We install picking and sorting lines in existing warehouses, and one customer wants machines that use the aisles, stairs and shelves built for its staff.
We need a white two-legged humanoid robot that works beside those people.

1. Volume: 20 robots a year. Aim for a unit cost of €65,000 or less, bought parts included.
2. Maker: a small-batch robot workshop with its own machinists and fitters. There is no money for moulds or dies.
3. Size: 1.55 to 1.9 m tall. Standing with its arms hanging, it must fit a 600 mm gap.
4. Mass: 65 kg at most, so that two people can move it on a trolley.
5. Walking: 1 m/s on level concrete, and up steps of 180 mm.
6. Payload: 3 kg in each hand, carried close to the body for long spells and held at arm's length for short moves.
7. Reach: at least 600 mm from shoulder joint to fingertip. The hands must hold boxes and handles made for people.
8. Running time: two hours on a charge. It charges overnight without being opened.
9. Safety beside people: rounded covers, no cables in view, and no gap at a bending knee that lets a finger in.
10. Stopping: a stop button on the robot and one in a supervisor's hand. The robot must lower itself before its drives lose power, and its joints must then hold.
11. Lifting: our gantry has two slings with 10 mm shackle pins. It must lift the robot with all covers on.
12. Site: indoors and dry, with ordinary warehouse dust.
13. Service: a fitter changes the battery or a joint drive with hand tools.

The designer's answer:

**What the legs and arms must carry**

1. I design for 55 kg, plus 3 kg in each hand: 61 kg × 9.81 = 598 N on one foot.
   - Hip roll on one leg: I allow 10.7 kg a leg and put the hips 192 mm apart. (33.6 + 6) × 9.81 × 0.096 + 10.7 × 9.81 × 0.192 = 57 N·m.
   - Knee on a 180 mm step: with the rear heel lifted about 60 mm, the weight acts about 0.22 m behind the knee, so 598 × 0.22 = 132 N·m.
   - Shoulder at full stretch: 29.4 N × 0.61 m = 18 N·m for the load and about 11 N·m for the arm, 29 N·m in all.
   - At 1 m/s with 0.5 m steps, each step lasts 0.5 s. A knee that bends and straightens by 40° in that time averages 160°/s.

**One joint drive in four sizes**

2. The body has 31 axes. Twenty-one are rotary modules in four sizes; nine are the leg's size. Buying 21 complete drives would use up much of the cost aim. I buy the motors, strain wave gears, bearings and brakes, and we turn the housings.

3. The leg module gives 1 N·m × 100 × 0.7 = 70 N·m rated, 160 N·m peak and 240°/s. It is 112 mm across and 85 mm long. Its hollow middle takes the cables, so they needn't loop round the outside of a module.

**Hips that fit a narrow pelvis**

4. Hips 240 mm apart would leave room for more drives, but hip roll would rise to 57 × 120/96 = 71 N·m, over the rating. I keep 192 mm. The two pitch modules then stand back to back on one spine and fill 176 mm.

5. A roll module on the hip axis behind the pelvis would add 85 mm of depth. I put it in the thigh, 125 mm lower, where it works the hip through a 40 mm crank and a rod. The rod carries 160/0.04 = 4,000 N at peak, and 4,900 N at 35° of roll.

6. The yoke's lever is 15.5 × 18 mm. At the rating it sees 1,750 N × 32 mm / 837 mm³ = 67 MPa in plain bending. Twist and the notch at the root may bring that to about 160 MPa, so the root has a 3 mm fillet. A tie joins the thigh's two plates just below the yoke.

**Knee, ankle and waist**

7. The knee module sits on the knee axis. The weight passes 41 mm beside the shin link: 598 × 0.041 = 25 N·m, or about 22 MPa in its 40 × 14 mm shank. Stiffness sets the 14 mm, because sideways sway must stay above two steps a second.

8. Two leg modules at the ankle would put at least 2.8 kg near the foot. Two roller screw actuators weigh 1.5 kg and sit in the calf. They push the foot behind its cross joint: equal strokes pitch the foot, opposite strokes roll it. The waist and wrists work the same way.

**What the main axes have in hand**

| Axis | Needs, N·m | Rated / peak, N·m |
|---|---|---|
| Hip roll | 57 | 70 / 160 |
| Knee on a step | 132 | 70 / 160 |
| Ankle pitch, load 130 mm ahead | 78 | 84 / 180; about 120 peak at 45° |
| Ankle roll, load at the sole's edge | 30 | 45 / 96 |
| Waist pitch, leaning 30° with both arms out | about 100 | 78 / 185 there |
| Shoulder | 29 | 28 / 57 |
| Elbow | 14 | 16 / 37 |
| Wrist pitch | 3 | 10.5 / 21 |
| Neck pitch | about 1 | 5.4 / 19 |

**Hands**

9. Each hand has four fingers and a two-axis thumb, on six micro drives with worm gears. A hooked load is 7.4 N a finger if they share it equally. As a link curls the outer joint along with the knuckle, I estimate that this takes 0.7 N·m. The drive peaks at 1.1 N·m, and the worm then holds without current. Steel levers carry the torque of the drive's square key into the nylon.

**Frames and covers without tooling**

10. Frames are milled from 7075-T6 plate and angle. Castings would need patterns, and at 20 robots a year milling costs less. The neck link and head carrier are lightly loaded, so they are 6061.

11. There are 77 different nylon pieces. At even €3,000 a mould they would cost over €200,000. They are printed in PA12 powder, mostly with walls of 2 to 2.5 mm, and all but the cable grommets are painted. The tallest chest and back pieces lie at a slant in the printer.

12. Most limb covers split into front and back halves, with their screws reached from behind. A skirt on the knee barrel closes the slot that opens in front as the knee bends.

**Power, cables and stopping**

13. A 48 V, 18 Ah battery stands between the torso's side plates, with a wing outside each. Each leg and the upper body has its own 30 A fuse and contactor. Fans draw air along the thigh modules and through the computer's fins, which a dry site allows.

14. One harness runs down each limb, through most of its modules, with a plug at each driver. A leg's harness is in three lengths, so a repair doesn't mean pulling all of it.

15. Either stop tells the computer to set both feet down and crouch. One second later the contactors open and the spring brakes close. The leg's brake holds 1.6 × 100 = 160 N·m at the joint.

**Making**
- Module housings, flanges and shafts: turned. Cable tubes: sawn.
- Frames, links and crosses: milled from plate or, where a link turns a corner, from angle.
- Finger links, knuckle levers, clamp rings, trim, soles and pads: laser-cut. The clamp rings are then ground.
- Lenses: printed in resin.

**Assembly and service**
- Build each module aside and calibrate its encoders against a reference.
- Bolt the waist yaw module into the pelvis, with its plugs already in.
- Add the waist and torso, then the battery from the front.
- Bolt in each hip pitch module the same way and hang its leg, built aside, on it. The arms follow. Thread each cable before its joint closes.
- Cover shins, forearms and upper arms before the limb is hung. The thigh and shoulder covers follow, then torso, head and pelvis. Knee discs and shoulder caps hang on magnets, over the screws they hide.
- To change the battery, take off the chest and back covers and slide it out forwards.

**Check against the brief**
1. Cost: not costed. Shared modules, milled plate and printed covers serve it. Parts must be quoted and hours priced before release.
2. No moulds or dies: met.
3. Size: met, 1,705 mm standing straight and about 525 mm wide with the arms hanging 4° out, clear of the thighs.
4. Mass: 55 kg by design. The parts may add up to 58 kg before cables; to be weighed. At 58 kg ankle pitch takes 64 × 9.81 × 0.13 = 82 N·m of its rated 84, so the weighed mass must go back into the loads.
5. Walking: speed to be tested. The step takes the knee over its rating, so long stairs must be tested for heat. The knee's r.m.s. torque over a flight must first be worked out; above 70 N·m it needs a larger motor. I estimate the sideways sway at 2.4 Hz, a thin margin over the step rate.
6. Payload: held close, forearm level, load and forearm take 14 of the elbow's rated 16 N·m; heat over long spells is to be tested. Shoulder and waist exceed their ratings at full stretch but stay under their peaks, which suits short moves. Grip to be tested.
7. Reach: met, 705 mm.
8. Running time: 840 Wh / 400 W = 2.1 h on paper; to be tested. That empties a new battery at an assumed draw; aged to 80% it gives 1.7 h, so the battery must grow unless the measured draw is lower. Charging takes 18 Ah / 5 A = 3.6 h or a little more, through a socket in the back.
9. Covers: missed behind the knee, where thigh and calf fold together and can pinch a hand. Before any robot works beside people, a soft cover must close that hollow and the knee must stop before it can crush a hand there. The cover has to twist with the hip yaw and let in the thigh fan's air, and the bend left for steps and the crouch has to be worked out. The model still lacks both this cover and this knee stop. The skirt closes the front. Cables run inside the covers, except that the leg's wires show from behind in the open hollow, where they cross between knee link and knee module; the soft cover must hide them too. Finger gaps at the other joints are to be tested.
10. Stopping: to be tested, above all the crouch within one second. If that takes longer, the stop receiver's delay must grow. The holding force of the ankle and waist actuators has still to be worked out against the crouch.
11. Lifting: the shackles fit with all covers on, at two 14 mm eyes that stand out through the back cover. The eyes lie behind the robot's weight, so it hangs tilted; to be load-tested.
12. Site: dust in the fans' air to be tested.
13. Service: hand tools reach the screws, but the hip pitch and waist yaw modules lie deep. A new knee or elbow module needs a new bonded barrel, and the knee a new skirt too. Times to be tested.

Two more points stay open. The pelvis covers limit the hip to 70° forward, so the robot can't sit or pick from the floor. The customer has yet to say how low its shelves go; if they are out of reach, the pelvis covers must give the hip more travel. The roll rod pulls well in front of the plate that carries its module, so the thigh frame and yoke need a fatigue test. Each step at the rating takes the lever from almost nothing to 160 MPa, or ±80 MPa about a mean of 80; 7075-T6 bears about ±160 MPa about zero, and less with a mean stress and anodising. A break would drop the robot, so none is released to work beside people until both have passed.

design.py (build123d, millimetres) builds the pieces and their assembly, and ends with product, the parts list, where each made piece names the folder of its shop programs. Its other words: bodies: what moves as one, the first standing still; joins: how the copies of a body hold; joints: a tree, each at 0 in the pose drawn; loops: pins that close a linkage; couples: gears, screws, belts and cables; cables: drawn only; order: each copy with the way it comes from, and how far; show: about six seconds of the product at work; yearly: how many are made in a year; spec: the ratings, loads, sizes and flows of such a product; drives: what moves each axis; tools: tool points with their payload; balances: it walks, flies, swims or balances. Part 1 of 6:

FILE: design.py
import math
from collections import defaultdict, namedtuple
from contextlib import contextmanager
from functools import cache, partial

from build123d import *

# Every link is drawn upright about its own joint: x to the robot's left, -y forward, z up.

# ================================================================ skeleton
HIP_X, HIP_Y = 96, 8
THIGH, SHIN, ANKLE_H = 425, 410, 90
WAIST_Y, WAIST_Z = -22, 173  # from the hips
SHOULDER_X, SHOULDER_Y, SHOULDER_Z = 193, 36, 282  # from the waist
NECK_Y, NECK_Z = 14, 423  # from the waist
UPPER_ARM, FOREARM = 260, 268

POSE = {"hip pitch": (-14, 18), "hip roll": (-2, -3), "hip yaw": (0, 10), "knee": (6, 13), "ankle pitch": (8, -12), "ankle roll": (2, 0),
        "shoulder pitch": (21, -3), "shoulder roll": (4, 12), "arm twist": (3, -7), "elbow": (-20, -18), "forearm twist": (0, -35),
        "wrist pitch": (0, 0), "wrist yaw": (0, 0), "thumb swing": (28, 35), "thumb": (18, 25),
        "index": (17, 12), "middle": (24, 19), "ring": (27, 25), "little": (30, 31)}
# The controller's limits, which the covers leave room for
# Beyond -50 of hip pitch the leg spreads, to 15 at -70; the hands reach the body's middle by the arms' twist.
# Beyond 20 of pitch the white panels narrow the waist's roll, to 0 at 30; beyond -30 of pitch, cuff and cross narrow the wrist's yaw, to 0 at -60.
# The controller also keeps chin from shoulders, calf from thigh and thigh from pelvis, where two axes near their ends together.
RANGE = {"waist yaw": (-60, 60), "waist roll": (-15, 15), "waist pitch": (-10, 30), "neck yaw": (-90, 90), "neck pitch": (-30, 20),
         "hip pitch": (-70, 40), "hip roll": (-15, 35), "hip yaw": (-30, 90), "knee": (0, 122), "ankle pitch": (-30, 45), "ankle roll": (-20, 20),
         "shoulder pitch": (-180, 90), "shoulder roll": (0, 100), "arm twist": (-90, 90), "elbow": (-120, 0), "forearm twist": (-150, 120),
         "wrist pitch": (-60, 60), "wrist yaw": (-25, 25), "thumb swing": (25, 90), "thumb": (0, 70),
         "index": (0, 75), "middle": (0, 75), "ring": (0, 75), "little": (0, 75)}

# ================================================================ skin
# Rows: z, inner x, outer x, front y, back y, fullness (2 is an ellipse). Limbs are the left ones. Backs
HEAD = ((-49, -4, 4, -75, -69, 2), (-47, -17, 17, -85, -54, 2), (-39, -31, 31, -94, -28, 2.1), (-21, -47, 47, -103, 9, 2.1), (5, -62, 62, -110, 48, 2.1),
        (45, -75, 75, -116, 78, 2.15), (85, -79, 79, -116, 92, 2.15), (120, -75, 75, -108, 89, 2.1), (150, -62, 62, -90, 73, 2.05),
        (170, -44, 44, -65, 51, 2), (181, -24, 24, -39, 26, 2), (184, -3, 3, -10, -3, 2))
NECK = ((-125, -58, 58, -62, 58, 2), (-100, -56, 56, -59, 56, 2), (-70, -52, 52, -54, 52, 2), (-35, -47, 47, -50, 47, 2), (0, -46, 46, -48, 46, 2), (30, -47, 47, -47, 47, 2))
TORSO = ((-56, -63, 63, -63, 63, 2), (-35, -77, 77, -77, 77, 2), (0, -84, 84, -84, 84, 2), (30, -90, 90, -86, 86, 2.05), (75, -106, 106, -91, 92, 2.2),
         (135, -131, 131, -97, 106, 2.4), (190, -144, 144, -100, 120, 2.55), (235, -149, 149, -93, 126, 2.7), (285, -151, 151, -74, 124, 2.9),
         (325, -151, 151, -52, 113, 3), (350, -141, 141, -32, 99, 2.8), (365, -102, 102, -20, 88, 2.3), (377, -44, 44, -10, 64, 2))
PELVIS = ((-70, -8, 8, -14, 8, 2), (-67, -26, 26, -40, 34, 2), (-52, -60, 60, -66, 64, 2.2), (-20, -104, 104, -84, 86, 2.3), (20, -134, 134, -95, 94, 2.3),
          (60, -134, 134, -103, 90, 2.25), (95, -116, 116, -108, 80, 2.15), (122, -99, 99, -110, 70, 2.05), (145, -89, 89, -111, 67, 2), (165, -88, 88, -110, 66, 2))
THIGH_SKIN = ((87, -6, 6, -6, 6, 2), (81, -31, 29, -32, 32, 2), (61, -59, 55, -62, 62, 2), (31, -77, 73, -81, 81, 2), (0, -82, 78, -86, 86, 2), (-50, -82, 79, -85, 86, 2.15),
              (-120, -81, 78, -87, 86, 2.25), (-200, -75, 74, -86, 80, 2.25), (-280, -69, 68, -81, 70, 2.25), (-340, -64, 64, -76, 62, 2.25), (-375, -61, 61, -72, 58, 2.25))
KNEE_SKIN = ((85, -58, 58, -66, 56, 2.3), (60, -57, 57, -68, 56, 2.5), (30, -57, 57, -73, 57, 2.9), (0, -57, 57, -75, 58, 3.1), (-35, -56, 56, -70, 58, 3))
SHIN_SKIN = ((0, -57, 57, -75, 58, 3.1), (-25, -56, 56, -72, 59, 3), (-60, -55, 55, -59, 65, 2.7), (-105, -57, 57, -52, 74, 2.35), (-150, -57, 57, -50, 75, 2.2),
             (-220, -51, 51, -48, 63, 2.2), (-290, -43, 43, -45, 51, 2.3), (-340, -41, 41, -44, 45, 2.5), (-390, -41, 41, -50, 44, 2.6), (-420, -41, 41, -59, 44, 2.7), (-455, -41, 41, -64, 44, 2.7))
ARM_SKIN = ((54, -3, 3, -3, 3, 2), (52, -14, 14, -14, 14, 2), (46, -28, 28, -28, 28, 2), (36, -40, 40, -40, 40, 2), (20, -50, 50, -50, 50, 2), (0, -53, 54, -54, 54, 2), (-22, -51, 54, -55, 55, 2.05),
            (-48, -49, 52, -53, 53, 2), (-80, -49, 49, -50, 50, 2))
BICEPS_SKIN = ((202, -49, 49, -50, 50, 2), (160, -48, 48, -51, 48, 2), (110, -46, 46, -53, 46, 2.1), (60, -43, 43, -49, 42, 2.5), (20, -42, 42, -42, 41, 3.1), (-15, -42, 42, -41, 41, 3.1))
FOREARM_SKIN = ((45, -42, 42, -41, 41, 3.1), (-5, -42, 42, -41, 41, 3.1), (-45, -42, 42, -42, 43, 2.4), (-78, -41, 41, -41, 41, 2), (-105, -39, 39, -40, 40, 2), (-150, -35, 35, -36, 36, 2.05),
                (-200, -32, 32, -33, 33, 2.3), (-250, -30, 30, -31, 31, 2.6), (-295, -30, 30, -31, 31, 2.6))
HAND_SKIN = ((-12, -20, 19, -24, 25, 2.4), (-30, -24, 21, -30, 29, 2.8), (-55, -22, 21, -39, 35, 3.2), (-80, -16, 18, -43, 38, 4), (-105, -14, 15, -43, 38, 4))
# The shoe's rows run from heel to toe: -y, inner x, outer x, low z, top z, fullness. The sole cuts them at their middle.
SHOE = ((-57, -3, 3, -100, -56, 2.4), (-55, -14, 14, -180, 24, 2.8), (-45, -30, 30, -206, 50, 3.2), (-12, -45, 45, -210, 54, 3.4), (40, -46, 47, -184, 28, 3.1), (75, -46, 49, -146, -10, 2.6),
        (115, -50, 53, -124, -34, 2.5), (155, -50, 50, -113, -45, 2.4), (188, -39, 37, -106, -52, 2.3), (206, -23, 19, -97, -61, 2.2), (212, -6, 0, -86, -72, 2))
WALL = 2.5  # of the limbs' shells
PANEL, LINER = 2.0, 2.2  # white panels, and the black shells under them
BOND = 0.2  # glue line
SEAM, GROOVE_W, GROOVE_DEEP = 0.6, 1.0, 0.7
FAR = 500  # beyond any link

X, Y, Z = Vector(1, 0, 0), Vector(0, 1, 0), Vector(0, 0, 1)
FRONT_VIEW = Plane(origin=(0, 0, 0), x_dir=X, z_dir=-Y)  # outlines in x and z
SIDE_VIEW = Plane.YZ  # outlines in y and z
TOP_VIEW = Plane.XY


def even(rows, count):
    """Rows at even steps, on curves that pass through the given ones and never overshoot them."""
    steps = [math.hypot(b[0] - a[0], max(abs(v - u) for u, v in zip(a[1:5], b[1:5]))) for a, b in zip(rows, rows[1:])]
    rates = [[(v - u) / h for u, v in zip(a, b)] for a, b, h in zip(rows, rows[1:], steps)]
    slopes = [rates[0], *([2 * p * q / (p + q) if p * q > 0 else 0 for p, q in zip(a, b)] for a, b in zip(rates, rates[1:])), rates[-1]]
    out = []
    for i in range(count):
        s, k = i * sum(steps) / (count - 1), 0
        while k < len(steps) - 1 and s > steps[k]:
            s, k = s - steps[k], k + 1
        t, h = s / steps[k], steps[k]
        out.append([(1 + 2 * t) * (1 - t) ** 2 * a + t * (1 - t) ** 2 * h * p + t * t * (3 - 2 * t) * b + t * t * (t - 1) * h * q
                    for a, b, p, q in zip(rows[k], rows[k + 1], slopes[k], slopes[k + 1])])
    return out


def round_row(row, count, start):
    """Points round one row; start is the first one's angle from the middle of the back."""
    z, x0, x1, y0, y1, n = row
    turns = [2 * math.pi * k / count + math.radians(start) for k in range(count)]
    full = [(abs(math.sin(t)) ** n + abs(math.cos(t)) ** n) ** (-1 / n) for t in turns]
    return [Vector((x0 + x1 + (x1 - x0) * r * math.sin(t)) / 2, (y0 + y1 + (y1 - y0) * r * math.cos(t)) / 2, z) for t, r in zip(turns, full)]


@cache
def skin(rows, under=0.0, start=30, around=24):
    """The smooth solid through rows, or the one that lies so far under its surface."""
    rings = [round_row(row, around, start) for row in even(rows, min(2 * len(rows), 20))]
    wires = []
    for i, ring in enumerate(rings):
        before, after = rings[max(i - 1, 0)], rings[min(i + 1, len(rings) - 1)]
        inward = [(ring[(k + 1) % around] - ring[k - 1]).cross(after[k] - before[k]).normalized() for k in range(around)]
        depth = under if rows[-1][0] > rows[0][0] else -under
        points = [p + n * depth for p, n in zip(ring, inward)]
        if i in (0, len(rings) - 1):
            level = sum(p.Z for p in points) / around
            points = [Vector(p.X, p.Y, level) for p in points]
        wires.append(Wire([Edge.make_spline(points, periodic=True, parameters=list(range(around + 1)))]))
    return Solid.make_loft(wires)


# ================================================================ outlines
def rounded(*corners):
    """A polygon through corners (u, v) or (u, v, radius)."""
    ends = []
    for a, b, c in zip(corners[-1:] + corners[:-1], corners, corners[1:] + corners[:1]):
        tip, r = Vector(*b[:2]), b[2] if len(b) > 2 else 0
        back, on = (Vector(*a[:2]) - tip).normalized(), (Vector(*c[:2]) - tip).normalized()
        half = math.radians(back.get_angle(on)) / 2
        leg = r / math.tan(half)
        ends.append((tip + back * leg, r and tip + (back + on).normalized() * (r / math.sin(half) - r), tip + on * leg))
    edges = []
    for (first, middle, last), following in zip(ends, ends[1:] + ends[:1]):
        if isinstance(middle, Vector):
            edges.append(Edge.make_three_point_arc(first, middle, last))
        if (following[0] - last).length > 1e-6:
            edges.append(Edge.make_line(last, following[0]))
    return Face(Wire(edges))


def both_sides(*half):
    """The corners of a symmetric outline, from those of its half at +u."""
    return (*half, *((-u, *rest) for u, *rest in half[::-1] if u))


def oblong(u0, u1, v0, v1, r=0):
    return rounded((u0, v0, r), (u1, v0, r), (u1, v1, r), (u0, v1, r))


def disc(u, v, r):
    return Pos(u, v) * Face(Wire.make_circle(r))


def ribbon(points, width=GROOVE_W):
    """A narrow strip along a smooth line."""
    line = Edge.make_spline([Vector(*p) for p in points])
    steps = [k / (3 * len(points)) for k in range(3 * len(points) + 1)]
    left, right = (Edge.make_spline([line @ t + (line % t).cross(Z) * side for t in steps]) for side in (width / 2, -width / 2))
    return Face(Wire([left, Edge.make_line(left @ 1, right @ 1), right, Edge.make_line(right @ 0, left @ 0)]))


def slab(view, face, low=-FAR, high=FAR):
    """An outline of one view, drawn out from low to high along the axis that the view hides."""
    way = Y if view is FRONT_VIEW else view.z_dir
    return Solid.extrude(Pos(way * low) * (view * face), way * (high - low))


def block(x=(-FAR, FAR), y=(-FAR, FAR), z=(-FAR, FAR)):
    return Solid.make_box(x[1] - x[0], y[1] - y[0], z[1] - z[0], Plane(origin=(x[0], y[0], z[0])))


def rod(at, along, d, length):
    return Solid.make_cylinder(d / 2, length, Plane(origin=at, z_dir=along))


def seat(at, z, x=None):
    """A place whose z axis points along z."""
    return Location(Plane(origin=at, z_dir=z, x_dir=x or (Y if abs(Vector(z).X) > 0.9 else X)))


def point(place, at=(0, 0, 0)):
    return (place * Pos(at)).position


def way(place, along):
    return point(place, along) - place.position


def circle_of(d, count, first=0):
    return [Vector(d / 2, 0, 0).rotate(Axis.Z, first + 360 * k / count) for k in range(count)]


def mirrored(left):
    with BuildPart() as right:
        add(left)
        mirror(about=Plane.YZ, mode=Mode.REPLACE)
    return right.part


# ================================================================ holes and standard parts
PITCH = {2: 0.4, 2.5: 0.45, 3: 0.5, 4: 0.7, 5: 0.8, 6: 1.0, 8: 1.25}
CLEARANCE = {2: 2.4, 2.5: 2.9, 3: 3.4, 4: 4.5, 5: 5.5, 6: 6.6}
CAP_HEAD = {2: (3.8, 1.5), 2.5: (4.5, 2), 3: (5.5, 2.5), 4: (7, 3), 5: (8.5, 4), 6: (10, 5)}  # ISO 4762: head, key
TAPPING_D, TAPPING_L, LONG_TAPPING_L, PILOT = 2.9, 13, 16, 2.3
DRILL_POINT, LEAD_IN = 0.3, 0.4  # of the diameter, for 118 degrees; chamfer of seats and turned edges
Bore = namedtuple("Bore", "kind at along d depth blind", defaults=[False])  # kind: drill, tap, ream, seat (bored) or sink (a counterbore)


def tight(d):
    """The stock reamer that grips an m6 dowel: with the dowel's oversize, half a per cent."""
    return round(d - min(0.004 * d, 0.03), 2)


# A pin that runs in a composite bush (ISO 3547) is ground to f7, and its seat is reamed smaller to grip it.
JOURNAL_UNDER, JOURNAL_SEAT = 0.02, {4: 3.96, 8: 7.95, 10: 9.93}


def has_lead_in(bore):
    return bore.kind in ("ream", "seat") and bore.d >= 10 or bore.kind == "ream" and bore.blind


def bore_tool(bore):
    """What a hole takes away. A blind one ends in the drill's point, three pitches under a thread."""
    r, deep = bore.d / 2, bore.depth
    mouth = [(r + LEAD_IN, 0), (r, LEAD_IN)] if has_lead_in(bore) else [(r, 0)]
    if not bore.blind:
        end = [(0, deep)]
    elif bore.kind == "tap":
        core, floor = r - PITCH[bore.d] / 2, deep + 3 * PITCH[bore.d]
        end = [(core, deep), (core, floor), (0, floor + 2 * core * DRILL_POINT)]
    else:
        end = [(r - 0.1, deep), (r - 0.1, deep + 0.6), (0, deep + 0.6 + 2 * (r - 0.1) * DRILL_POINT)]
    return seat(bore.at, bore.along) * Solid.revolve(FRONT_VIEW * rounded((0, 0), *mouth, (r, deep), *end), 360, Axis.Z)


def bored(bores):
    return [bore_tool(b) for b in bores]


def broken(section, edge):
    """A section with each outer corner chamfered."""
    area = sum(a[0] * b[1] - b[0] * a[1] for a, b in zip(section, section[1:] + section[:1]))
    out = []
    for a, b, c in zip(section[-1:] + section[:-1], section, section[1:] + section[:1]):
        tip, back, on = Vector(*b), Vector(*a) - Vector(*b), Vector(*c) - Vector(*b)
        size = min(edge, back.length / 2.5, on.length / 2.5)
        outer = b[0] > 0 and size > 0.15 and on.cross(back).Z * area > 0 and back.get_angle(on) < 100
        out += [tuple(tip + side.normalized() * size)[:2] for side in (back, on)] if outer else [b]
    return out


def revolved(section, bores=(), edge=LEAD_IN):
    """A round piece from its half section (radius, z), with its holes."""
    with BuildPart() as piece:
        with BuildSketch(Plane.XZ):
            Polygon(*broken(list(section), edge), align=None)
        revolve(axis=Axis.Z)
        if bores:
            add(bored(bores), mode=Mode.SUBTRACT)
    return piece.part


def ring(inner, outer, z0, z1):
    """The half section of a plain ring, by its diameters."""
    return [(inner / 2, z0), (outer / 2, z0), (outer / 2, z1), (inner / 2, z1)]


@cache
def make_screw(d, length):
    head, key = CAP_HEAD[d]
    with BuildPart() as screw:
        Cylinder(head / 2, d, align=(Align.CENTER, Align.CENTER, Align.MIN))
        Cylinder(d / 2, length, align=(Align.CENTER, Align.CENTER, Align.MAX))
        with BuildSketch(Plane.XY.offset(d)):
            RegularPolygon(key / 2, 6, major_radius=False)
        extrude(amount=-0.55 * d, mode=Mode.SUBTRACT)
    return screw.part


def make_tapping_screw(length):
    r = TAPPING_D / 2
    with BuildPart() as screw:
        add(revolved([(0, -length), (0.3, -length), (r, 2.3 - length), (r, 0), (2.75, 0), (2.75, 1.4), (1.8, 2.4), (0, 2.4)], edge=0))
        with Locations((0, 0, 2.4)):
            for turn in (0, 90):
                Box(2.8, 0.7, 2.6, rotation=(0, 0, turn), mode=Mode.SUBTRACT)
    return screw.part


PIN_THREAD = {4: 2.5, 8: 5, 10: 6}  # in the end of a pull dowel, as deep as the pin is thick
WASHER = {2.5: (6, 0.5), 5: (10, 1), 6: (18, 1.6)}  # outside, thickness: ISO 7089, and ISO 7093 for M6
FLANGE = {4: (9.5, 0.75), 8: (15, 1), 10: (18, 1)}  # of a bush, by its bore: outside, thickness
END_PLAY = 0.05  # at each flange
DOWEL_PLAY = 0.07  # in the piece that goes over a pair of dowels
FRAME_DOWEL, FRAME_DOWEL_IN = (4, 12), 5  # locates the frame's screwed joints; how deep it is pressed in
MAGNET_D, MAGNET_T = 5, 3
CLIP_D, CLIP_T, CLIP_REACH = 5, 1.2, 10  # P-clip: its cable, its band, from the cable to its screw
CLIP_LEGS = 2 * CLIP_T + 0.2


def make_magnet():
    return revolved(ring(0, MAGNET_D, 0, MAGNET_T), edge=0.2)


PARALLEL_KEY_SQUARE_B = 3  # width
PARALLEL_KEY_SQUARE_H = 3  # height
PARALLEL_KEY_SQUARE_L = 16  # length
PARALLEL_KEY_SQUARE_CHAMFER = 0.2  # chamfer of all the edges


def make_parallel_key_square_key():
    with BuildPart() as key:
        Box(PARALLEL_KEY_SQUARE_L, PARALLEL_KEY_SQUARE_B, PARALLEL_KEY_SQUARE_H, align=(Align.CENTER, Align.CENTER, Align.MIN))
        chamfer(key.edges(), PARALLEL_KEY_SQUARE_CHAMFER)
    return key.part


def make_cable_clip():
    middle = CLIP_D / 2 + CLIP_T
    with BuildPart() as clip:
        with BuildSketch(Plane.XZ):
            add([disc(0, middle, middle), oblong(0, CLIP_REACH + 5, 0, CLIP_LEGS)])
            add([disc(0, middle, CLIP_D / 2), oblong(0, CLIP_REACH + 5, CLIP_T + 0.05, CLIP_LEGS - CLIP_T - 0.05)], mode=Mode.SUBTRACT)
        extrude(amount=5, both=True)
        add(rod((CLIP_REACH, 0, 0), Z, 4.4, CLIP_LEGS), mode=Mode.SUBTRACT)
    return clip.part


@cache
def make_dowel(d, length):
    return revolved(ring(0, d, 0, length), edge=0.1 * d)


def pin_threads(d, length, ends):
    return [Bore("tap", Z * z, along, PIN_THREAD[d], d) for z, along in ((0, Z), (length, -Z))[:ends]]


def make_pivot_pin(d, length, ends, under):
    """By the thread in its end it is pulled from a blind hole, and a screw keeps on it what it carries."""
    return revolved(ring(0, d - under, 0, length), pin_threads(d, length, ends), 0.05 * d)


def make_washer(d):
    return revolved(ring(CLEARANCE[d] - 0.2, WASHER[d][0], 0, WASHER[d][1]), edge=0)


@cache
def make_bush(inner, outer, length):
    """Its flange lies on the face at z = 0, and takes the thrust."""
    bore, (rim, t) = inner / 2 + 0.01, FLANGE[inner]
    return revolved([(bore, -t), (rim / 2, -t), (rim / 2, 0), (outer / 2, 0), (outer / 2, length - t), (bore, length - t)], edge=0.2)


# ================================================================ joint modules
# z runs from the output face to the cover: seal, crossed roller bearing, strain wave reducer, motor, brake, encoder rings, driver and its socket.
# Reducers and brakes are the flat kinds that are sold for robot joints; their teeth, springs and coils are not drawn
# The core is the hollow middle. A tube carries the cables and the output's encoder ring through the rotor, and a nylon liner keeps them off its ends.
# front, rear: the rotor shaft's ends, and across their flats, which drive the wave generator and the brake's hub. Both ball bearings are sealed, and keep grease from brake and driver.
# washer: preloads the rotor's bearings; bore, outside, strip, waves. clip (DIN 471): thickness, groove, groove's width, back, lugs; land: of the shaft, beyond the groove. rings: outside of the rotor's and the output's encoder ring.
Core = namedtuple("Core", "name tube liner bore front rear shoulder rotor_bearing tube_bearing washer clip land brake_hub rings board_bore cable_hole")
NARROW = Core("", tube=8, liner=(6.4, 6.9), bore=9, front=(14, 13), rear=(14.5, 13.5), shoulder=16.4, rotor_bearing=(15, 21, 4), tube_bearing=(8, 12, 3.5),
              washer=(17.6, 20.8, 0.25, 3), clip=(1, 13.4, 1.1, 2.1, 3.5), land=1, brake_hub=17.2, rings=(19, 13), board_bore=9.5, cable_hole=26)
WIDE = Core("Leg", tube=15, liner=(13.4, 13.9), bore=16, front=(22, 20.5), rear=(24.5, 23.5), shoulder=26.6, rotor_bearing=(25, 32, 4), tube_bearing=(15, 21, 4),
            washer=(28.4, 31.8, 0.25, 4), clip=(1.2, 21, 1.3, 2.8, 4.2), land=1.8, brake_hub=27.6, rings=(29, 21.2), board_bore=16.5, cable_hole=48)
BALL_BEARINGS = {(8, 12, 3.5): "MR128", (15, 21, 4): "6702", (25, 32, 4): "6705"}
TUBE_WALL, LINER_PROUD = 0.5, 0.4
GROMMET_WALL, GROMMET_DEEP = 0.9, 3.8
SEAT_PLAY = 0.02  # the ball bearings' outer rings slide in, and all but the rear rotor bearing's are bonded
WAVE_ROOM = 0.6  # the wave washer's fitted height, of 1.5 free
CLAMP_GAP, NIP = 0.2, 0.05  # flange and housing stop short of the faces that clamp the output bearing; the spacer is faced to nip its split outer ring
RELIEF, CUP_GAP = 0.5, 0.75  # of the housing's shoulder over the bearing's inner ring; round the flexspline
DIAPHRAGM_Z, DIAPHRAGM_GAP, CUP_PILOT_L = 1.6, 1, 3  # the cup's closed end over its boss' face, and the room left there; the flange's pilot in the boss
# Bearings' journals (k5), the output bearing's seat (K7), and the oversize of bushes and seals' rims are drawn at their nominal size
LIP, SEAL_SQUEEZE = 0.6, 0.2  # behind each rotor bearing; of the seal's 1 mm lip
BRAKE_L, BOARD_T = 8.5, 1.6
# The output's encoder ring has two poles. The rotor's has as many as the motor, so that its field fades before the output's sensor.
RING_T, RING_GAP, MOTOR_POLES = 2.3, 0.3, 14  # both rings are bonded at this gap from the driver, on a gauge
SKIRT, SPIGOT_L, FIT = 1.4, 2, 0.03  # pilot skirts' length, the output's pilot, play of a pilot
GEAR_FIT = 0.02  # play of the pilots that centre circular spline, flexspline and wave generator
TAIL_FIT = 0.12  # of the cover's pilot in its link
LEAD_HOLE, SOCKET_ROOM = 4, 1
# Connectors that lie on a driver and mate along it. socket: length, width, height. nose: the plug's part in it. grip: the part that stands out.
Connector = namedtuple("Connector", "name kind socket nose grip")
LEG_SUPPLY = Connector("Leg driver", "AMASS XT30PW-M socket with XT30U-F plug, 15 A lasting, 30 A peak", (9.2, 10.2, 5.2), (7, 9, 4), (8.6, 10.2, 5))
LEG_BUS, SMALL_PLUG, ARM_PLUG = (Connector(name, f"Molex Pico-Lock 2.00 header with latching crimp housing, {poles} poles of 5 A", (7.7, 2 * poles + 4, 2), (6, 2 * poles + 1.6, 1.2), (2, 2 * poles + 1.6, 1.8))
                                 for name, poles in (("Leg bus", 2), ("Small driver", 4), ("Arm driver", 6)))
INWARD, OUTWARD = 0, 180  # the way that a socket's mouth faces


class Module:
    """The sizes of one joint module."""

    def __init__(self, name, **sizes):
        self.name = name
        self.__dict__.update(sizes)
        self.bearing_z = 4
        self.bearing_end = self.bearing_z + self.bearing[2]
        self.reducer_z = self.bearing_end + self.standoff
        self.reducer_end = self.reducer_z + self.reducer_l
        self.ring_z = self.reducer_end - self.teeth_w
        self.input_z = self.reducer_end - self.teeth_w + 0.5
        self.wall_z = self.reducer_end + 0.5
        self.journal_z = self.wall_z + LIP
        self.rotor_seat, self.rotor_width = self.core.rotor_bearing[1] + SEAT_PLAY, self.core.rotor_bearing[2]
        self.groove = (self.input_z - self.core.clip[2], self.input_z)
        self.shaft_z = self.groove[0] - self.core.land
        self.winding_z = self.wall_z + self.rotor_width + 1
        self.stator_d, self.stack, self.winding_l, self.gap_d, self.rotor_bore = self.motor
        self.stack_z = self.winding_z + (self.winding_l - self.stack) / 2
        self.plate_z = self.winding_z + self.winding_l + 1
        self.brake_z = self.plate_z + 3
        self.rear_z = self.brake_z - LIP - WAVE_ROOM - self.rotor_width
        self.back = self.brake_z + 3.5  # the face that sits on its link
        self.shoulder = self.back - self.tie  # the face under the bolts' heads
        self.board_z = self.brake_z + BRAKE_L + 3
        self.shaft_end, self.board_top = self.board_z - 0.7, self.board_z + BOARD_T
        self.length = self.board_top + self.headroom + 1.2
        self.flange_d = self.bearing[0] + 4
        self.seal_d = self.flange_d + 7
        self.bolt_places = circle_of(self.pcd, self.bolts, 180 / self.bolts)
        self.tie_d, self.tie_places = min(self.bolt, 3), circle_of(self.pcd, 2)
        self.hub_places = circle_of(self.hub_pcd, self.hub_bolts, 180 / self.hub_bolts)
        self.dowel_places = circle_of(self.hub_pcd, 2)
        self.board_places = circle_of(self.board_pcd, 2, 90)
        self.slot = self.core.cable_hole if self.core is WIDE else self.sockets[0][0].socket[1] + 2 * SOCKET_ROOM
        self.lead_place = Vector(1.5 - self.brake_d / 2, 0, 0)


# bearing: bore, outside, width; rollers: their circle. standoff: of the cup from the bearing, which makes room for the spacer's lip. cup_bore: the flexspline is centred on it.
# ring_d, pcd: the circular spline. motor: outside, stack, length over the windings, air gap's diameter, rotor's bore.
# dowel: diameter, length, and how far it stands in the link. wires: the motor's lead, and each of the driver's supply wires. sockets: each with the middle of its mouth.
# rated and peak are no more than motor times ratio times 70 per cent, nor than the reducer bears; the leg's size 32 bears 96 and 233, and its driver's 25 A set the peak.
LEG = Module("Leg", core=WIDE, od=112, ring_d=110, pcd=100, bolt=5, bolts=6, tie=60, nose=85, tail=85, bearing=(50, 80, 13), rollers=64.3, standoff=2, spacer_d=90,
             cup=81.3, cup_bore=26, reducer_l=22, teeth_w=9, ratio=100, motor=(85, 8, 18, 63, 51), brake_d=76, board_pcd=68, board_d=78, headroom=2.2,
             hub_pcd=38, hub_bolt=5, hub_bolts=6, dowel=(4, 30, 7), spigot=20, wires=(3.6, 2.2), sockets=((LEG_SUPPLY, 16, 16, INWARD), (LEG_BUS, 22, -14, INWARD)),
             rated=70, peak=160, speed=240, motor_nm=1, brake_nm=1.6, driver="Leg driver", grams=(160, 110, 275, 115, 175, 230, 80, 205, 35))
SHOULDER = Module("Shoulder", core=NARROW, od=76, ring_d=73, pcd=67, bolt=3, bolts=6, tie=50, nose=60, tail=60, bearing=(30, 55, 10), rollers=42.1, standoff=0, spacer_d=58,
                  cup=50.8, cup_bore=16, reducer_l=14, teeth_w=6, ratio=100, motor=(60, 10, 19, 43, 33), brake_d=48, board_pcd=36, board_d=45, headroom=3.2,
                  hub_pcd=23, hub_bolt=4, hub_bolts=6, dowel=(3, 24, 5), spigot=14, wires=(3, 1.3), sockets=((ARM_PLUG, 20, 0, OUTWARD),),
                  rated=28, peak=57, speed=180, motor_nm=0.5, brake_nm=0.6, driver="Arm driver", grams=(72, 48, 75, 30, 55, 140, 54, 80, 12))
ARM = Module("Arm", core=NARROW, od=64, ring_d=61, pcd=55, bolt=3, bolts=4, tie=45, nose=48, tail=49, bearing=(25, 41, 8), rollers=32.7, standoff=1.5, spacer_d=49.6,
             cup=43.2, cup_bore=11, reducer_l=12.5, teeth_w=5, ratio=100, motor=(50, 8, 16, 35, 26), brake_d=42, board_pcd=36, board_d=45, headroom=2.2,
             hub_pcd=19, hub_bolt=3, hub_bolts=6, dowel=(2.5, 24, 5.5), spigot=12, wires=(3, 1.3), sockets=SHOULDER.sockets,
             rated=16, peak=37, speed=220, motor_nm=0.25, brake_nm=0.3, driver="Arm driver", grams=(30, 20, 45, 20, 35, 85, 32, 60, 10))
SMALL = Module("Small", core=NARROW, od=54, ring_d=51, pcd=45, bolt=2.5, bolts=4, tie=40, nose=40, tail=40, bearing=(20, 36, 8), rollers=27.7, standoff=0, spacer_d=39.2,
               cup=35.6, cup_bore=11, reducer_l=11, teeth_w=4.5, ratio=100, motor=(40, 8, 15, 25.5, 17), brake_d=34, board_pcd=28, board_d=36, headroom=3.2,
               hub_pcd=15, hub_bolt=2.5, hub_bolts=4, dowel=(2.5, 20, 4), spigot=10, wires=(2.4, 1.1), sockets=((SMALL_PLUG, 15.5, 0, OUTWARD),),
               rated=5.4, peak=19, speed=300, motor_nm=0.1, brake_nm=0.15, driver="Small driver", grams=(24, 16, 28, 13, 20, 61, 22, 42, 5))
MODULES = (LEG, SHOULDER, ARM, SMALL)


def through(places, kind, d, z0, z1):
    return [Bore(kind, p + Z * z0, Z if z1 > z0 else -Z, d, abs(z1 - z0)) for p in places]


def stack_bores(m, z0, z1):
    """The holes of the mounting bolts and the two ties in one ring of the stack."""
    return through(m.bolt_places, "drill", CLEARANCE[m.bolt], z0, z1) + through(m.tie_places, "drill", CLEARANCE[m.tie_d], z0, z1)


def bearing_housing(m):
    """Half section and holes, as for all the turned pieces of a module. Its shoulder touches the bearing's outer ring only."""
    seat_r, room, free = m.bearing[1] / 2, m.spacer_d / 2, m.rollers / 2 + 1.5
    inside = [(room, m.ring_z), (room, m.bearing_end - CLAMP_GAP), (seat_r, m.bearing_end - CLAMP_GAP), (seat_r, m.bearing_z)]
    inside += [(free, m.bearing_z), (free, m.bearing_z - RELIEF), (m.seal_d / 2, m.bearing_z - RELIEF)] if free > m.seal_d / 2 else [(m.seal_d / 2, m.bearing_z)]
    return [(m.seal_d / 2, 1), (m.nose / 2, 1), (m.nose / 2, m.shoulder), (m.od / 2, m.shoulder), (m.od / 2, m.ring_z + SKIRT), (m.ring_d / 2, m.ring_z + SKIRT),
            (m.ring_d / 2, m.ring_z), *inside], stack_bores(m, m.shoulder, m.ring_z)


def bearing_spacer(m):
    """The bolts through the circular spline press it on the bearing's outer ring, round the cup."""
    outer, cup, lip, face = (m.spacer_d - 0.1) / 2, m.cup / 2 + CUP_GAP, m.bearing[1] / 2 - 2.5, m.bearing_end - NIP
    top = m.reducer_z + DIAPHRAGM_Z - (DIAPHRAGM_GAP if m.standoff else 0.4)
    root = [(cup, top + 0.6), (cup - 0.2, top + 0.2), (cup - 0.6, top)] if m.standoff else [(cup, top)]
    inside = [*root, (lip, top), (lip, face)] if lip < cup - 1.5 else [(cup, face)]
    return [(outer, face), (outer, m.ring_z), (cup, m.ring_z), *inside], []


def clamp_ring(m):
    """Between the bearing's inner ring and a cup that stands off from it."""
    with BuildPart() as part:
        with BuildSketch():
            Circle(m.flange_d / 2 + 1)
            Circle(m.bearing[0] / 2 + 0.15, mode=Mode.SUBTRACT)
        extrude(amount=m.standoff)
    return part.part


def output_flange(m):
    """Its pilot centres the flexspline; the hub screws clamp the bearing's inner ring between the two."""
    spigot, pilot, tube, end = (m.spigot - FIT) / 2, (m.cup_bore - GEAR_FIT) / 2, m.core.tube / 2 + 0.05, m.reducer_z - CLAMP_GAP
    section = [(tube, -SPIGOT_L), (spigot, -SPIGOT_L), (spigot, 0), (m.flange_d / 2, 0), (m.flange_d / 2, m.bearing_z), (m.bearing[0] / 2, m.bearing_z), (m.bearing[0] / 2, end),
               (pilot, end), (pilot, m.reducer_z + CUP_PILOT_L), (tube, m.reducer_z + CUP_PILOT_L)]
    return section, through(m.hub_places, "drill", CLEARANCE[m.hub_bolt], end, 0) + through(m.dowel_places, "ream", tight(m.dowel[0]), end, 0)


def motor_housing(m):
    front, rear, seat_r, stator = m.reducer_end - SKIRT, m.plate_z + SKIRT, m.rotor_seat / 2, m.stator_d / 2 + 0.025
    rim, wall_end = m.ring_d / 2, m.wall_z + m.rotor_width
    relief = min(m.cup / 2 + 1, stator - 1.5)  # the wall stands back from what turns
    return [(seat_r, m.journal_z), (seat_r - 1, m.journal_z), (seat_r - 1, m.wall_z), (relief, m.wall_z), (relief, m.reducer_end), (rim, m.reducer_end), (rim, front), (m.od / 2, front), (m.od / 2, rear), (rim, rear), (rim, m.plate_z),
            (stator, m.plate_z), (stator, m.stack_z), (stator - 1.5, m.stack_z), (stator - 1.5, wall_end), (seat_r, wall_end)], stack_bores(m, m.reducer_end, m.plate_z)


def rotor_shaft(m):
    """A circlip holds wave generator and front bearing against its shoulder."""
    c = m.core
    nose, end, journal, shoulder, hub = (c.front[0] - GEAR_FIT) / 2, (c.rear[0] - FIT) / 2, c.rotor_bearing[0] / 2, c.shoulder / 2, (m.rotor_bore - FIT) / 2
    front, collar, last, rear, step = m.journal_z + m.rotor_width, m.stack_z - 2, m.shaft_end, m.rear_z, m.journal_z + CLAMP_GAP
    seat_r, floor = (c.tube_bearing[1] + SEAT_PLAY) / 2, last - c.tube_bearing[2]
    return [(c.bore / 2, m.shaft_z), (nose, m.shaft_z), (nose, step), (journal, step), (journal, front), (shoulder, front),
            (shoulder, collar - 1.5), (hub + 1.5, collar - 1.5), (hub + 1.5, collar), (hub, collar), (hub, rear - 0.8), (shoulder, rear - 0.8), (shoulder, rear), (journal, rear),
            (journal, m.brake_z), (end, m.brake_z), (end, last), (seat_r, last), (seat_r, floor), (seat_r - 0.7, floor), (seat_r - 0.7, floor - 0.4), (c.bore / 2, floor - 0.4)], []


def shaft_ends(m):
    """From, to, and across the flats."""
    return (m.shaft_z, m.journal_z + CLAMP_GAP, m.core.front[1] - FIT), (m.brake_z, m.shaft_end, m.core.rear[1] - FIT)


def flatted_shaft(m):
    with BuildPart() as shaft:
        add(revolved(*rotor_shaft(m)))
        add(revolved(ring(m.core.clip[1], m.core.shoulder, *m.groove), edge=0), mode=Mode.SUBTRACT)
        add([block(sorted((s * across_flats / 2, s * FAR)), z=(z0, z1)) for z0, z1, across_flats in shaft_ends(m) for s in (1, -1)], mode=Mode.SUBTRACT)
    return shaft.part


def on_flats(section, d, across_flats):
    """A hub whose bore takes an end of the rotor shaft."""
    with BuildPart() as hub:
        add(revolved(section, edge=0.3))
        add(rod((0, 0, 0), Z, d, FAR) & block((-across_flats / 2, across_flats / 2)), mode=Mode.SUBTRACT)
    return hub.part


def make_circlip(core):
    """Its gap and the holes for the pliers lie over one of the shaft's flats."""
    t, groove, _, back, lugs = core.clip
    r = groove / 2
    with BuildPart() as clip:
        with BuildSketch():
            add([disc(-0.2 * back, 0, r + 0.8 * back), disc(0, 0, r + lugs) & oblong(0, FAR, -5.2, 5.2)])
            add([disc(0, 0, r), oblong(0, FAR, -1.7, 1.7), *(Rot(0, 0, s * math.degrees(3.4 / (r + lugs / 2))) * disc(r + lugs / 2, 0, 0.85) for s in (1, -1))], mode=Mode.SUBTRACT)
        extrude(amount=t, dir=-Z)
    return clip.part


def end_plate(m):
    seat_r, rim = m.rotor_seat / 2, (m.ring_d - GEAR_FIT) / 2
    section = [(seat_r, m.plate_z - 2), (seat_r + 1.8, m.plate_z - 2), (seat_r + 1.8, m.plate_z), (rim, m.plate_z), (rim, m.brake_z), (seat_r - 1.5, m.brake_z),
               (seat_r - 1.5, m.brake_z - LIP), (seat_r, m.brake_z - LIP)]
    return section, stack_bores(m, m.brake_z, m.plate_z) + through(m.board_places, "tap", 2, m.brake_z, m.plate_z) + through([m.lead_place], "drill", LEAD_HOLE, m.brake_z, m.plate_z)


def module_cover(m):
    tail, room, rim = (m.tail - TAIL_FIT) / 2, m.tail / 2 - 1.4, m.ring_d / 2
    section = [(room, m.brake_z), (rim, m.brake_z), (rim, m.brake_z - SKIRT), (m.od / 2, m.brake_z - SKIRT), (m.od / 2, m.back), (tail, m.back), (tail, m.length),
               (m.core.cable_hole / 2, m.length), (m.core.cable_hole / 2, m.length - 1.2), (room, m.length - 1.2)]
    return section, through(m.bolt_places, "drill", CLEARANCE[m.bolt], m.brake_z, m.back) + through(m.tie_places, "tap", m.tie_d, m.brake_z, m.back)


def slotted_cover(m):
    """The slot lays the driver's socket open."""
    with BuildPart() as cover:
        add(revolved(*module_cover(m)))
        with Locations((0, 0, m.board_top)):
            Box(m.tail, m.slot, m.length, align=(Align.MIN, Align.CENTER, Align.MIN), mode=Mode.SUBTRACT)
    return cover.part


def tube_length(m):
    return m.board_top + RING_GAP + RING_T


def cable_tube(m):
    return revolved(ring(m.core.tube - 2 * TUBE_WALL, m.core.tube, 0, tube_length(m)), edge=0)


def make_cable_liner(m):
    return revolved(ring(*m.core.liner, -SPIGOT_L, tube_length(m) + LINER_PROUD), edge=0)


def grommet(m):
    """Lines the edge of a link's bore where the harness turns out of it; the link's face is at z = 0."""
    outer = (m.spigot - BOND) / 2
    with BuildPart() as lining:
        with BuildSketch(Plane.XZ):
            add(oblong(outer - GROMMET_WALL, outer, 0, GROMMET_DEEP, 0.3))
        revolve(axis=Axis.Z)
    return lining.part


def race(inner, outer, z0, z1, outside, split=None):
    """One ring of a bearing; split is the inner one's outside, and the rolling row goes with the outer one."""
    split = split or inner + 0.3 * (outer - inner)
    if not outside:
        return revolved(ring(inner, split, z0, z1), edge=0.3)
    land, row = min(outer / 2 - 0.15 * (outer - inner), split / 2 + 1.2), split / 2 + 0.04
    return revolved([(land, z0), (outer / 2, z0), (outer / 2, z1), (land, z1), (land, z1 - 0.4), (row, z1 - 0.4), (row, z0 + 0.4), (land, z0 + 0.4)], edge=0.3)


def make_output_bearing(m, outside):
    return race(*m.bearing[:2], m.bearing_z, m.bearing_end, outside, m.rollers - 0.5)


def make_rotor_bearing(core, outside):
    inner, outer, width = core.rotor_bearing
    return race(inner, outer, 0, width, outside)


def make_tube_bearing(core, outside):
    inner, outer, width = core.tube_bearing
    return race(inner + 0.02, outer, 0, width, outside)


def make_wave_washer(core):
    """One turn with a gap; its crests are drawn a tenth into what they press on."""
    bore, outside, strip, waves = core.washer
    wave = lambda turn: (WAVE_ROOM - strip) / 2 + (WAVE_ROOM - strip + 0.2) / 2 * math.sin(math.radians(waves * turn))
    rims = [Edge.make_spline([Vector(d / 2, 0, wave(turn)).rotate(Axis.Z, turn) for turn in range(10, 351, 10)]) for d in (bore, outside)]
    with BuildPart() as washer:
        extrude(Face.make_surface_from_curves(*rims), amount=strip, dir=Z)
    return washer.part


def plug_nose(c, play):
    """One corner is cut off as its key."""
    length, width, height = c.nose
    v, low, high, key = width / 2 - play, (c.socket[2] - height) / 2 + play, (c.socket[2] + height) / 2 - play, 0.35 * height
    return slab(SIDE_VIEW, rounded((-v, low), (v, low), (v, high - key), (v - key, high), (-v, high)), 0, length)


def make_socket(c):
    """Its mouth is at x = 0, and faces -x."""
    with BuildPart() as socket:
        Box(*c.socket, align=(Align.MIN, Align.CENTER, Align.MIN))
        add(plug_nose(c, 0), mode=Mode.SUBTRACT)
    return socket.part


def make_plug(c):
    with BuildPart() as part:
        with Locations((0, 0, c.socket[2] / 2)):
            Box(*c.grip, align=(Align.MAX, Align.CENTER, Align.CENTER))
        add(plug_nose(c, 0.03))
    return part.part


def make_shaft_seal(m):
    lip, case = m.flange_d / 2 - SEAL_SQUEEZE, m.seal_d / 2
    return revolved([(lip, 1), (case, 1), (case, 3.5), (case - 1, 3.5), (case - 1, 2), (lip + 1, 2), (lip + 0.6, 3), (lip, 3)], edge=0)


def make_reducer_ring(m):
    """The circular spline; size 32 has twelve holes of 5.5 on a circle of 100."""
    holes = through(circle_of(m.pcd, 12), "drill", CLEARANCE[m.bolt], m.ring_z, m.reducer_end) if m is LEG else stack_bores(m, m.ring_z, m.reducer_end)
    return revolved(ring(m.cup + 0.1, m.ring_d - GEAR_FIT, m.ring_z, m.reducer_end), holes, 0.3)


def output_thread(m):
    return {5: 8, 4: 6}.get(m.hub_bolt, 4.5)


def make_reducer_output(m):
    """The short cup of the flexspline."""
    z, bore, boss, top, r = m.reducer_z, m.cup_bore / 2, m.flange_d / 2, m.reducer_z + output_thread(m), m.cup / 2 - 0.1
    taps = through(m.hub_places, "tap", m.hub_bolt, z, top) + through(m.dowel_places, "ream", m.dowel[0] + DOWEL_PLAY, z, top)
    end = z + DIAPHRAGM_Z
    return revolved([(bore, z), (boss, z), (boss, end), (r, end), (r, m.reducer_end), (r - 0.6, m.reducer_end), (r - 0.6, end + 0.6), (boss, end + 0.6), (boss, top), (bore, top)], taps, 0)


def make_reducer_input(m):
    """The wave generator; its hub bears on the front bearing's inner ring."""
    bore, hub, r = m.core.bore / 2, m.core.shoulder / 2 + 0.3, m.cup / 2 - 0.8
    return on_flats([(bore, m.input_z), (r, m.input_z), (r, m.reducer_end), (hub, m.reducer_end), (hub, m.journal_z), (bore, m.journal_z)], *m.core.front)


def make_stator(m):
    outer, inner, end = m.stator_d / 2, m.gap_d / 2, m.winding_z + m.winding_l
    section = [(inner, m.stack_z), (inner + 1.3, m.stack_z), (inner + 1.3, m.winding_z), (outer - 2.3, m.winding_z), (outer - 2.3, m.stack_z), (outer, m.stack_z)]
    with BuildPart() as part:
        add(revolved(section + [(r, m.winding_z + end - z) for r, z in section[::-1]], edge=0.5))
        with Locations((0, 0, m.winding_z), (0, 0, end)), PolarLocations((outer + inner) / 2, 12, 15):
            Box(outer - inner, 0.8, 4, mode=Mode.SUBTRACT)  # between the coils
    return part.part


def make_rotor(m):
    return revolved(ring(m.rotor_bore, m.gap_d - 1.2, m.stack_z - 2, m.stack_z + m.stack + 2), edge=0.3)


def make_brake_body(m):
    z, r, bore = m.brake_z, m.brake_d / 2, m.core.brake_hub / 2 + 0.4
    with BuildPart() as body:
        add(revolved([(bore, z), (r, z), (r, z + BRAKE_L), (bore, z + BRAKE_L), (bore, z + 3.6), (r - 5.5, z + 3.6), (r - 5.5, z + 1.4), (bore, z + 1.4)], edge=0.3))
        add([rod(p + Z * (z + BRAKE_L), Z, 4.4, m.board_z - z - BRAKE_L) for p in m.board_places])  # posts for the driver
        add(bored(through(m.board_places, "drill", CLEARANCE[2], z, m.board_z) + through([m.lead_place], "drill", LEAD_HOLE + 1, z, m.board_z)), mode=Mode.SUBTRACT)
    return body.part


def make_brake_disc(m):
    z, bore, hub, r = m.brake_z, m.core.bore / 2, m.core.brake_hub / 2, min(m.brake_d / 2 - 6, m.board_pcd / 2 - 2)
    return on_flats([(bore, z), (hub, z), (hub, z + 1.6), (r, z + 1.6), (r, z + 3.4), (hub, z + 3.4), (hub, z + 6), (bore, z + 6)], *m.core.rear)


def make_rotor_encoder_ring(core):
    return revolved(ring(core.rear[0] + 0.02, core.rings[0], 0, RING_T), edge=0)


def make_output_encoder_ring(core):
    return revolved(ring(core.tube + 0.05, core.rings[1], 0, RING_T), edge=0)


BOARD_HOLE, WIRE_HOLE = 2.2, 1.65
MOTOR_WIRE, BRIDGE_STEP = Vector(32.6, -1.2), 48  # the thick wires of the leg's driver
XT30_PIN = (13.2, 2.5, 1.9)  # of a lying socket: behind its mouth, beside its middle, hole


def lying_xt30_pins(mouth):
    return [point(mouth, (XT30_PIN[0], s * XT30_PIN[1], 0)) for s in (1, -1)]


def driver_board(m):
    with BuildPart() as board:
        with BuildSketch():
            Circle(m.board_d / 2)
            Circle(m.core.board_bore / 2, mode=Mode.SUBTRACT)
            with Locations(*m.board_places):
                Circle(BOARD_HOLE / 2, mode=Mode.SUBTRACT)
            if m is LEG:
                with Locations(*[MOTOR_WIRE.rotate(Axis.Z, 180 + k * BRIDGE_STEP) for k in (-1, 0, 1)]):
                    Circle(WIRE_HOLE / 2, mode=Mode.SUBTRACT)
                with Locations(*lying_xt30_pins(Pos(*m.sockets[0][1:3]))):
                    Circle(XT30_PIN[2] / 2, mode=Mode.SUBTRACT)
        extrude(amount=BOARD_T)
    return board.part


def moved_bores(place, bores):
    return [b._replace(at=point(place, b.at), along=way(place, b.along)) for b in bores]


def hub_bores(m, place, t):
    """In a link of thickness t on the module's output: pilot, screws and dowels."""
    return moved_bores(place, through([Vector()], "ream", m.spigot, 0, -t) + through(m.hub_places, "drill", CLEARANCE[m.hub_bolt], 0, -t) + through(m.dowel_places, "ream", m.dowel[0] + DOWEL_PLAY, 0, -t))


def mount_bores(m, place, t):
    """In a link of thickness t that carries the module: the cover's pilot, the bolts' threads, and room for the ties' tips."""
    z0, z1 = m.back, m.back + t
    return moved_bores(place, through([Vector()], "seat", m.tail, z0, z1) + through(m.bolt_places, "tap", m.bolt, z0, z1) + through(m.tie_places, "drill", CLEARANCE[m.tie_d], z0, z1))


def dowel_seats(places, along):
    """Blind holes in the piece that the frame's dowels are pressed into."""
    return [Bore("ream", Vector(p), along, tight(FRAME_DOWEL[0]), FRAME_DOWEL_IN, True) for p in places]


def dowel_holes(places, along, t):
    """In the piece that goes over them."""
    return [Bore("ream", Vector(p), along, FRAME_DOWEL[0] + DOWEL_PLAY, t) for p in places]

# ================================================================ push rod actuators and crosses
# ball: sphere, neck, length, and the hardened pin that it sits on. The case's origin is its upper ball, the rod's its lower one.
Pusher = namedtuple("Pusher", "screw ball eye body_d body_l tube_d rod_d bare newtons speed grams")
ANKLE_PUSHER = Pusher("roller", ball=(15, 10.4, 14, 8), eye=(21, 5.5), body_d=33, body_l=118, tube_d=18, rod_d=10, bare=96, newtons=(1400, 3000), speed=140, grams=(680, 80))
WAIST_PUSHER = Pusher("roller", ball=(15, 10.4, 14, 8), eye=(21, 5.5), body_d=31, body_l=118, tube_d=18, rod_d=8, bare=48, newtons=(800, 1900), speed=170, grams=(508, 32))
WRIST_PUSHER = Pusher("lead", ball=(9, 5.4, 9, 4), eye=(12, 3), body_d=17, body_l=64, tube_d=8, rod_d=4, bare=42, newtons=(350, 700), speed=50, grams=(78, 9))
PIN_SHORT, PIN_DEEP = 0.25, 2.25  # a rod end's pin stops short of the ball's face; diameters that it stands in a blind seat


class Gimbal:
    """A cross with two actuators behind it: equal strokes pitch the lower link against the upper, opposite ones roll it."""

    def __init__(self, name, pusher, cross, pin, bush, low, high, pitch, roll):
        self.name, self.pusher, self.cross, self.pin, self.bush, self.low, self.high = name, pusher, cross, pin, bush, Vector(low), Vector(high)
        self.length = (self.high - self.low).length
        self.cheek = cross[0] / 2 + END_PLAY + FLANGE[pin][1]  # inner face of the fork
        self.post = cross[1] / 2 + END_PLAY + FLANGE[pin][1]  # inner face of the lower link's posts
        self.low_lug, self.high_lug = low[0] - pusher.ball[2] / 2, high[0] - pusher.ball[2] / 2
        turns = [Rot(p, 0, 0) * Rot(0, r, 0) if name != "Waist" else Rot(-p, 0, 0) * Rot(0, r, 0) for p in pitch for r in roll]
        spans = [(self.high - point(turn, self.low)).length - self.length for turn in turns]
        self.stroke = (math.floor(min(spans)) - 1, math.ceil(max(spans)) + 1)


# cross: length, depth, height. bush: bore, outside, length with its flange. low and high: the outer balls' middles, from the cross.
PIVOT_BUSH, PIVOT_PIN = (8, 10, 7.5), (8, 22)
ANKLE = Gimbal("Ankle", ANKLE_PUSHER, (51.9, 15.9, 16), 8, PIVOT_BUSH, (16, 30, 0), (19, 33, 293), RANGE["ankle pitch"], RANGE["ankle roll"])
WAIST = Gimbal("Waist", WAIST_PUSHER, (51.9, 47.9, 16), 8, PIVOT_BUSH, (42, 52, 0), (42, 84, 205), RANGE["waist pitch"], RANGE["waist roll"])
WRIST = Gimbal("Wrist", WRIST_PUSHER, (32.4, 8.4, 8), 4, (4, 5.5, 4), (9.5, 15, 0), (9.5, 15, 139), RANGE["wrist pitch"], RANGE["wrist yaw"])
GIMBALS = (ANKLE, WAIST, WRIST)
PISTON_L = 6


def eye(p, toward):
    """A rod end's eye about x, with its shank along z."""
    with BuildPart() as part:
        Cylinder(p.eye[0] / 2, p.eye[1], rotation=(0, 90, 0))
        add(rod((0, 0, 0), Z * toward, p.eye[1] - 0.2, p.eye[0] * 0.8))
        Sphere(p.ball[0] / 2 + 0.04, mode=Mode.SUBTRACT)
    return part.part


def rod_length(g):
    return g.pusher.bare + g.stroke[1] + 8 + PISTON_L


def make_actuator_case(g):
    """Motor, screw, encoder and driver lie undrawn in it."""
    p, top = g.pusher, -0.75 * g.pusher.eye[0]
    nose, guide, room = p.bare - g.length, p.rod_d / 2 + 0.05, p.rod_d / 2 + 1.6
    piston = rod_length(g) - g.length
    with BuildPart() as case:
        add(revolved([(0, top), (p.tube_d / 4, top), (p.body_d / 2, top - 8), (p.body_d / 2, top - p.body_l), (p.tube_d / 2, top - p.body_l - 6), (p.tube_d / 2, nose), (guide, nose),
                      (guide, piston - PISTON_L - g.stroke[1]), (room, piston - PISTON_L - g.stroke[1]), (room, piston - g.stroke[0]), (0, piston - g.stroke[0])], edge=0))
        add(eye(p, -1))
    return case.part


def make_actuator_rod(g):
    p, foot, top = g.pusher, 0.75 * g.pusher.eye[0], rod_length(g)
    with BuildPart() as part:
        add(revolved([(0, foot), (p.rod_d / 2, foot), (p.rod_d / 2, top - PISTON_L), (p.rod_d / 2 + 1.5, top - PISTON_L), (p.rod_d / 2 + 1.5, top), (0, top)], edge=0))
        add(eye(p, 1))
    return part.part


def make_actuator_ball(g):
    sphere, neck, length, pin = g.pusher.ball
    with BuildPart() as ball:
        Sphere(sphere / 2)
        Cylinder(neck / 2, length)
        Hole(pin / 2 + 0.01)
    return ball.part


def cross(g):
    """The pitch pins are pressed into its ends; the roll pin runs in its bushes."""
    length, depth, height = g.cross
    bores = [Bore("ream", Vector(s * length / 2, 0, 0), X * -s, JOURNAL_SEAT[g.pin], 1.75 * g.pin, True) for s in (1, -1)] + [Bore("ream", Vector(0, -depth / 2, 0), Y, g.bush[1], depth)]
    return [slab(TOP_VIEW, oblong(-length / 2, length / 2, -depth / 2, depth / 2, 1), -height / 2, height / 2)], [], bores


def cheek_bores(g, t):
    return [Bore("ream", Vector(s * (g.cheek + t), 0, 0), X * -s, g.bush[1], t) for s in (1, -1)]


def narrow(g, lug):
    """A lug of this half width takes one pin right through, a wider one a pin from each side."""
    return lug < (PIN_DEEP + 0.5) * g.pusher.ball[3]


def ball_bores(g, lug, y, z):
    """The seats of the pins for a pair of balls."""
    d = g.pusher.ball[3]
    if narrow(g, lug):
        return [Bore("ream", Vector(lug, y, z), -X, tight(d), 2 * lug)]
    return [Bore("ream", Vector(s * lug, y, z), X * -s, tight(d), PIN_DEEP * d + PIN_SHORT, True) for s in (1, -1)]


def post_bores(g, front, deep):
    """The roll pin's seats: through the front post, and blind in the rear one."""
    return [Bore("ream", Vector(0, -front, 0), Y, JOURNAL_SEAT[g.pin], front + deep, True), *ball_bores(g, g.low_lug, g.low.Y, 0)]


# ================================================================ frames
LEG_T, ARM_T = 10, 6  # of the leg's and the arm's links at a module; they are cut from angle bar as thick as their thickest part
# Each module's place in the link that carries it, and in the link that it turns.
HIP_PITCH_AT = seat((-8, 0, 0), -X)
SPINE = HIP_X - 8 - LEG.back
WAIST_DECK = (56.5, 70)
WAIST_AT = seat((0, 0, WAIST_DECK[1] + LEG.back - WAIST_Z), -Z)
THIGH_PLATE = (53, 61)
HIP_ROLL_DROP, HIP_LEVER = 125, 40
HIP_ROLL_AT = seat((0, THIGH_PLATE[0] - LEG.back, 0), Y)
HIP_YAW_AT = seat((0, 0, 81), Z)
HIP_YAW_CASE = Pos(0, 0, -THIGH) * HIP_YAW_AT * Rot(0, 0, 90)  # in the thigh
KNEE_AT = seat((34, 0, 0), -X, Z)
SHOULDER_PITCH_AT = seat((-64, 0, 0), -X)
SHOULDER_ROLL_AT = seat((0, 35, 0), -Y)
ARM_TWIST_AT = seat((0, 0, 120), Z)
ELBOW_AT = seat((29, 0, 0), -X, Z)
FOREARM_TWIST_AT = seat((0, 0, 158), Z)
NECK_YAW_AT = seat((0, 0, -36.5), -Z, Y)
NECK_PITCH_AT = seat((27, 0, 0), -X, -Y)


def milled(solids, windows, bores):
    with BuildPart() as piece:
        add(solids)
        if windows:
            add(windows, mode=Mode.SUBTRACT)
        add(bored(bores), mode=Mode.SUBTRACT)
    return piece.part


def cover_taps(places, y, d=3):
    """Threads in a link's rear face for its shell."""
    return [Bore("tap", Vector(x, y, z), -Y, d, 7, True) for x, z in places]


PELVIS_MOUNTS, PELVIS_MOUNT_Y = ((0, 34), (0, 0)), 58
DECK_DOWELS = [(0, y, WAIST_DECK[0]) for y in (-79, 38)]
DECK_SCREWS = [(x, y) for x in (-9, 9) for _, y, _ in DECK_DOWELS]
DECK_SINK, SPINE_NOTCH = 5.5, (-48, -10, 4)  # the screws' heads lie under the waist's module; the notch clears its plug
IMU_SCREWS, IMU_LEAD_Z = [(x, -89) for x in (-12, 12)], 40
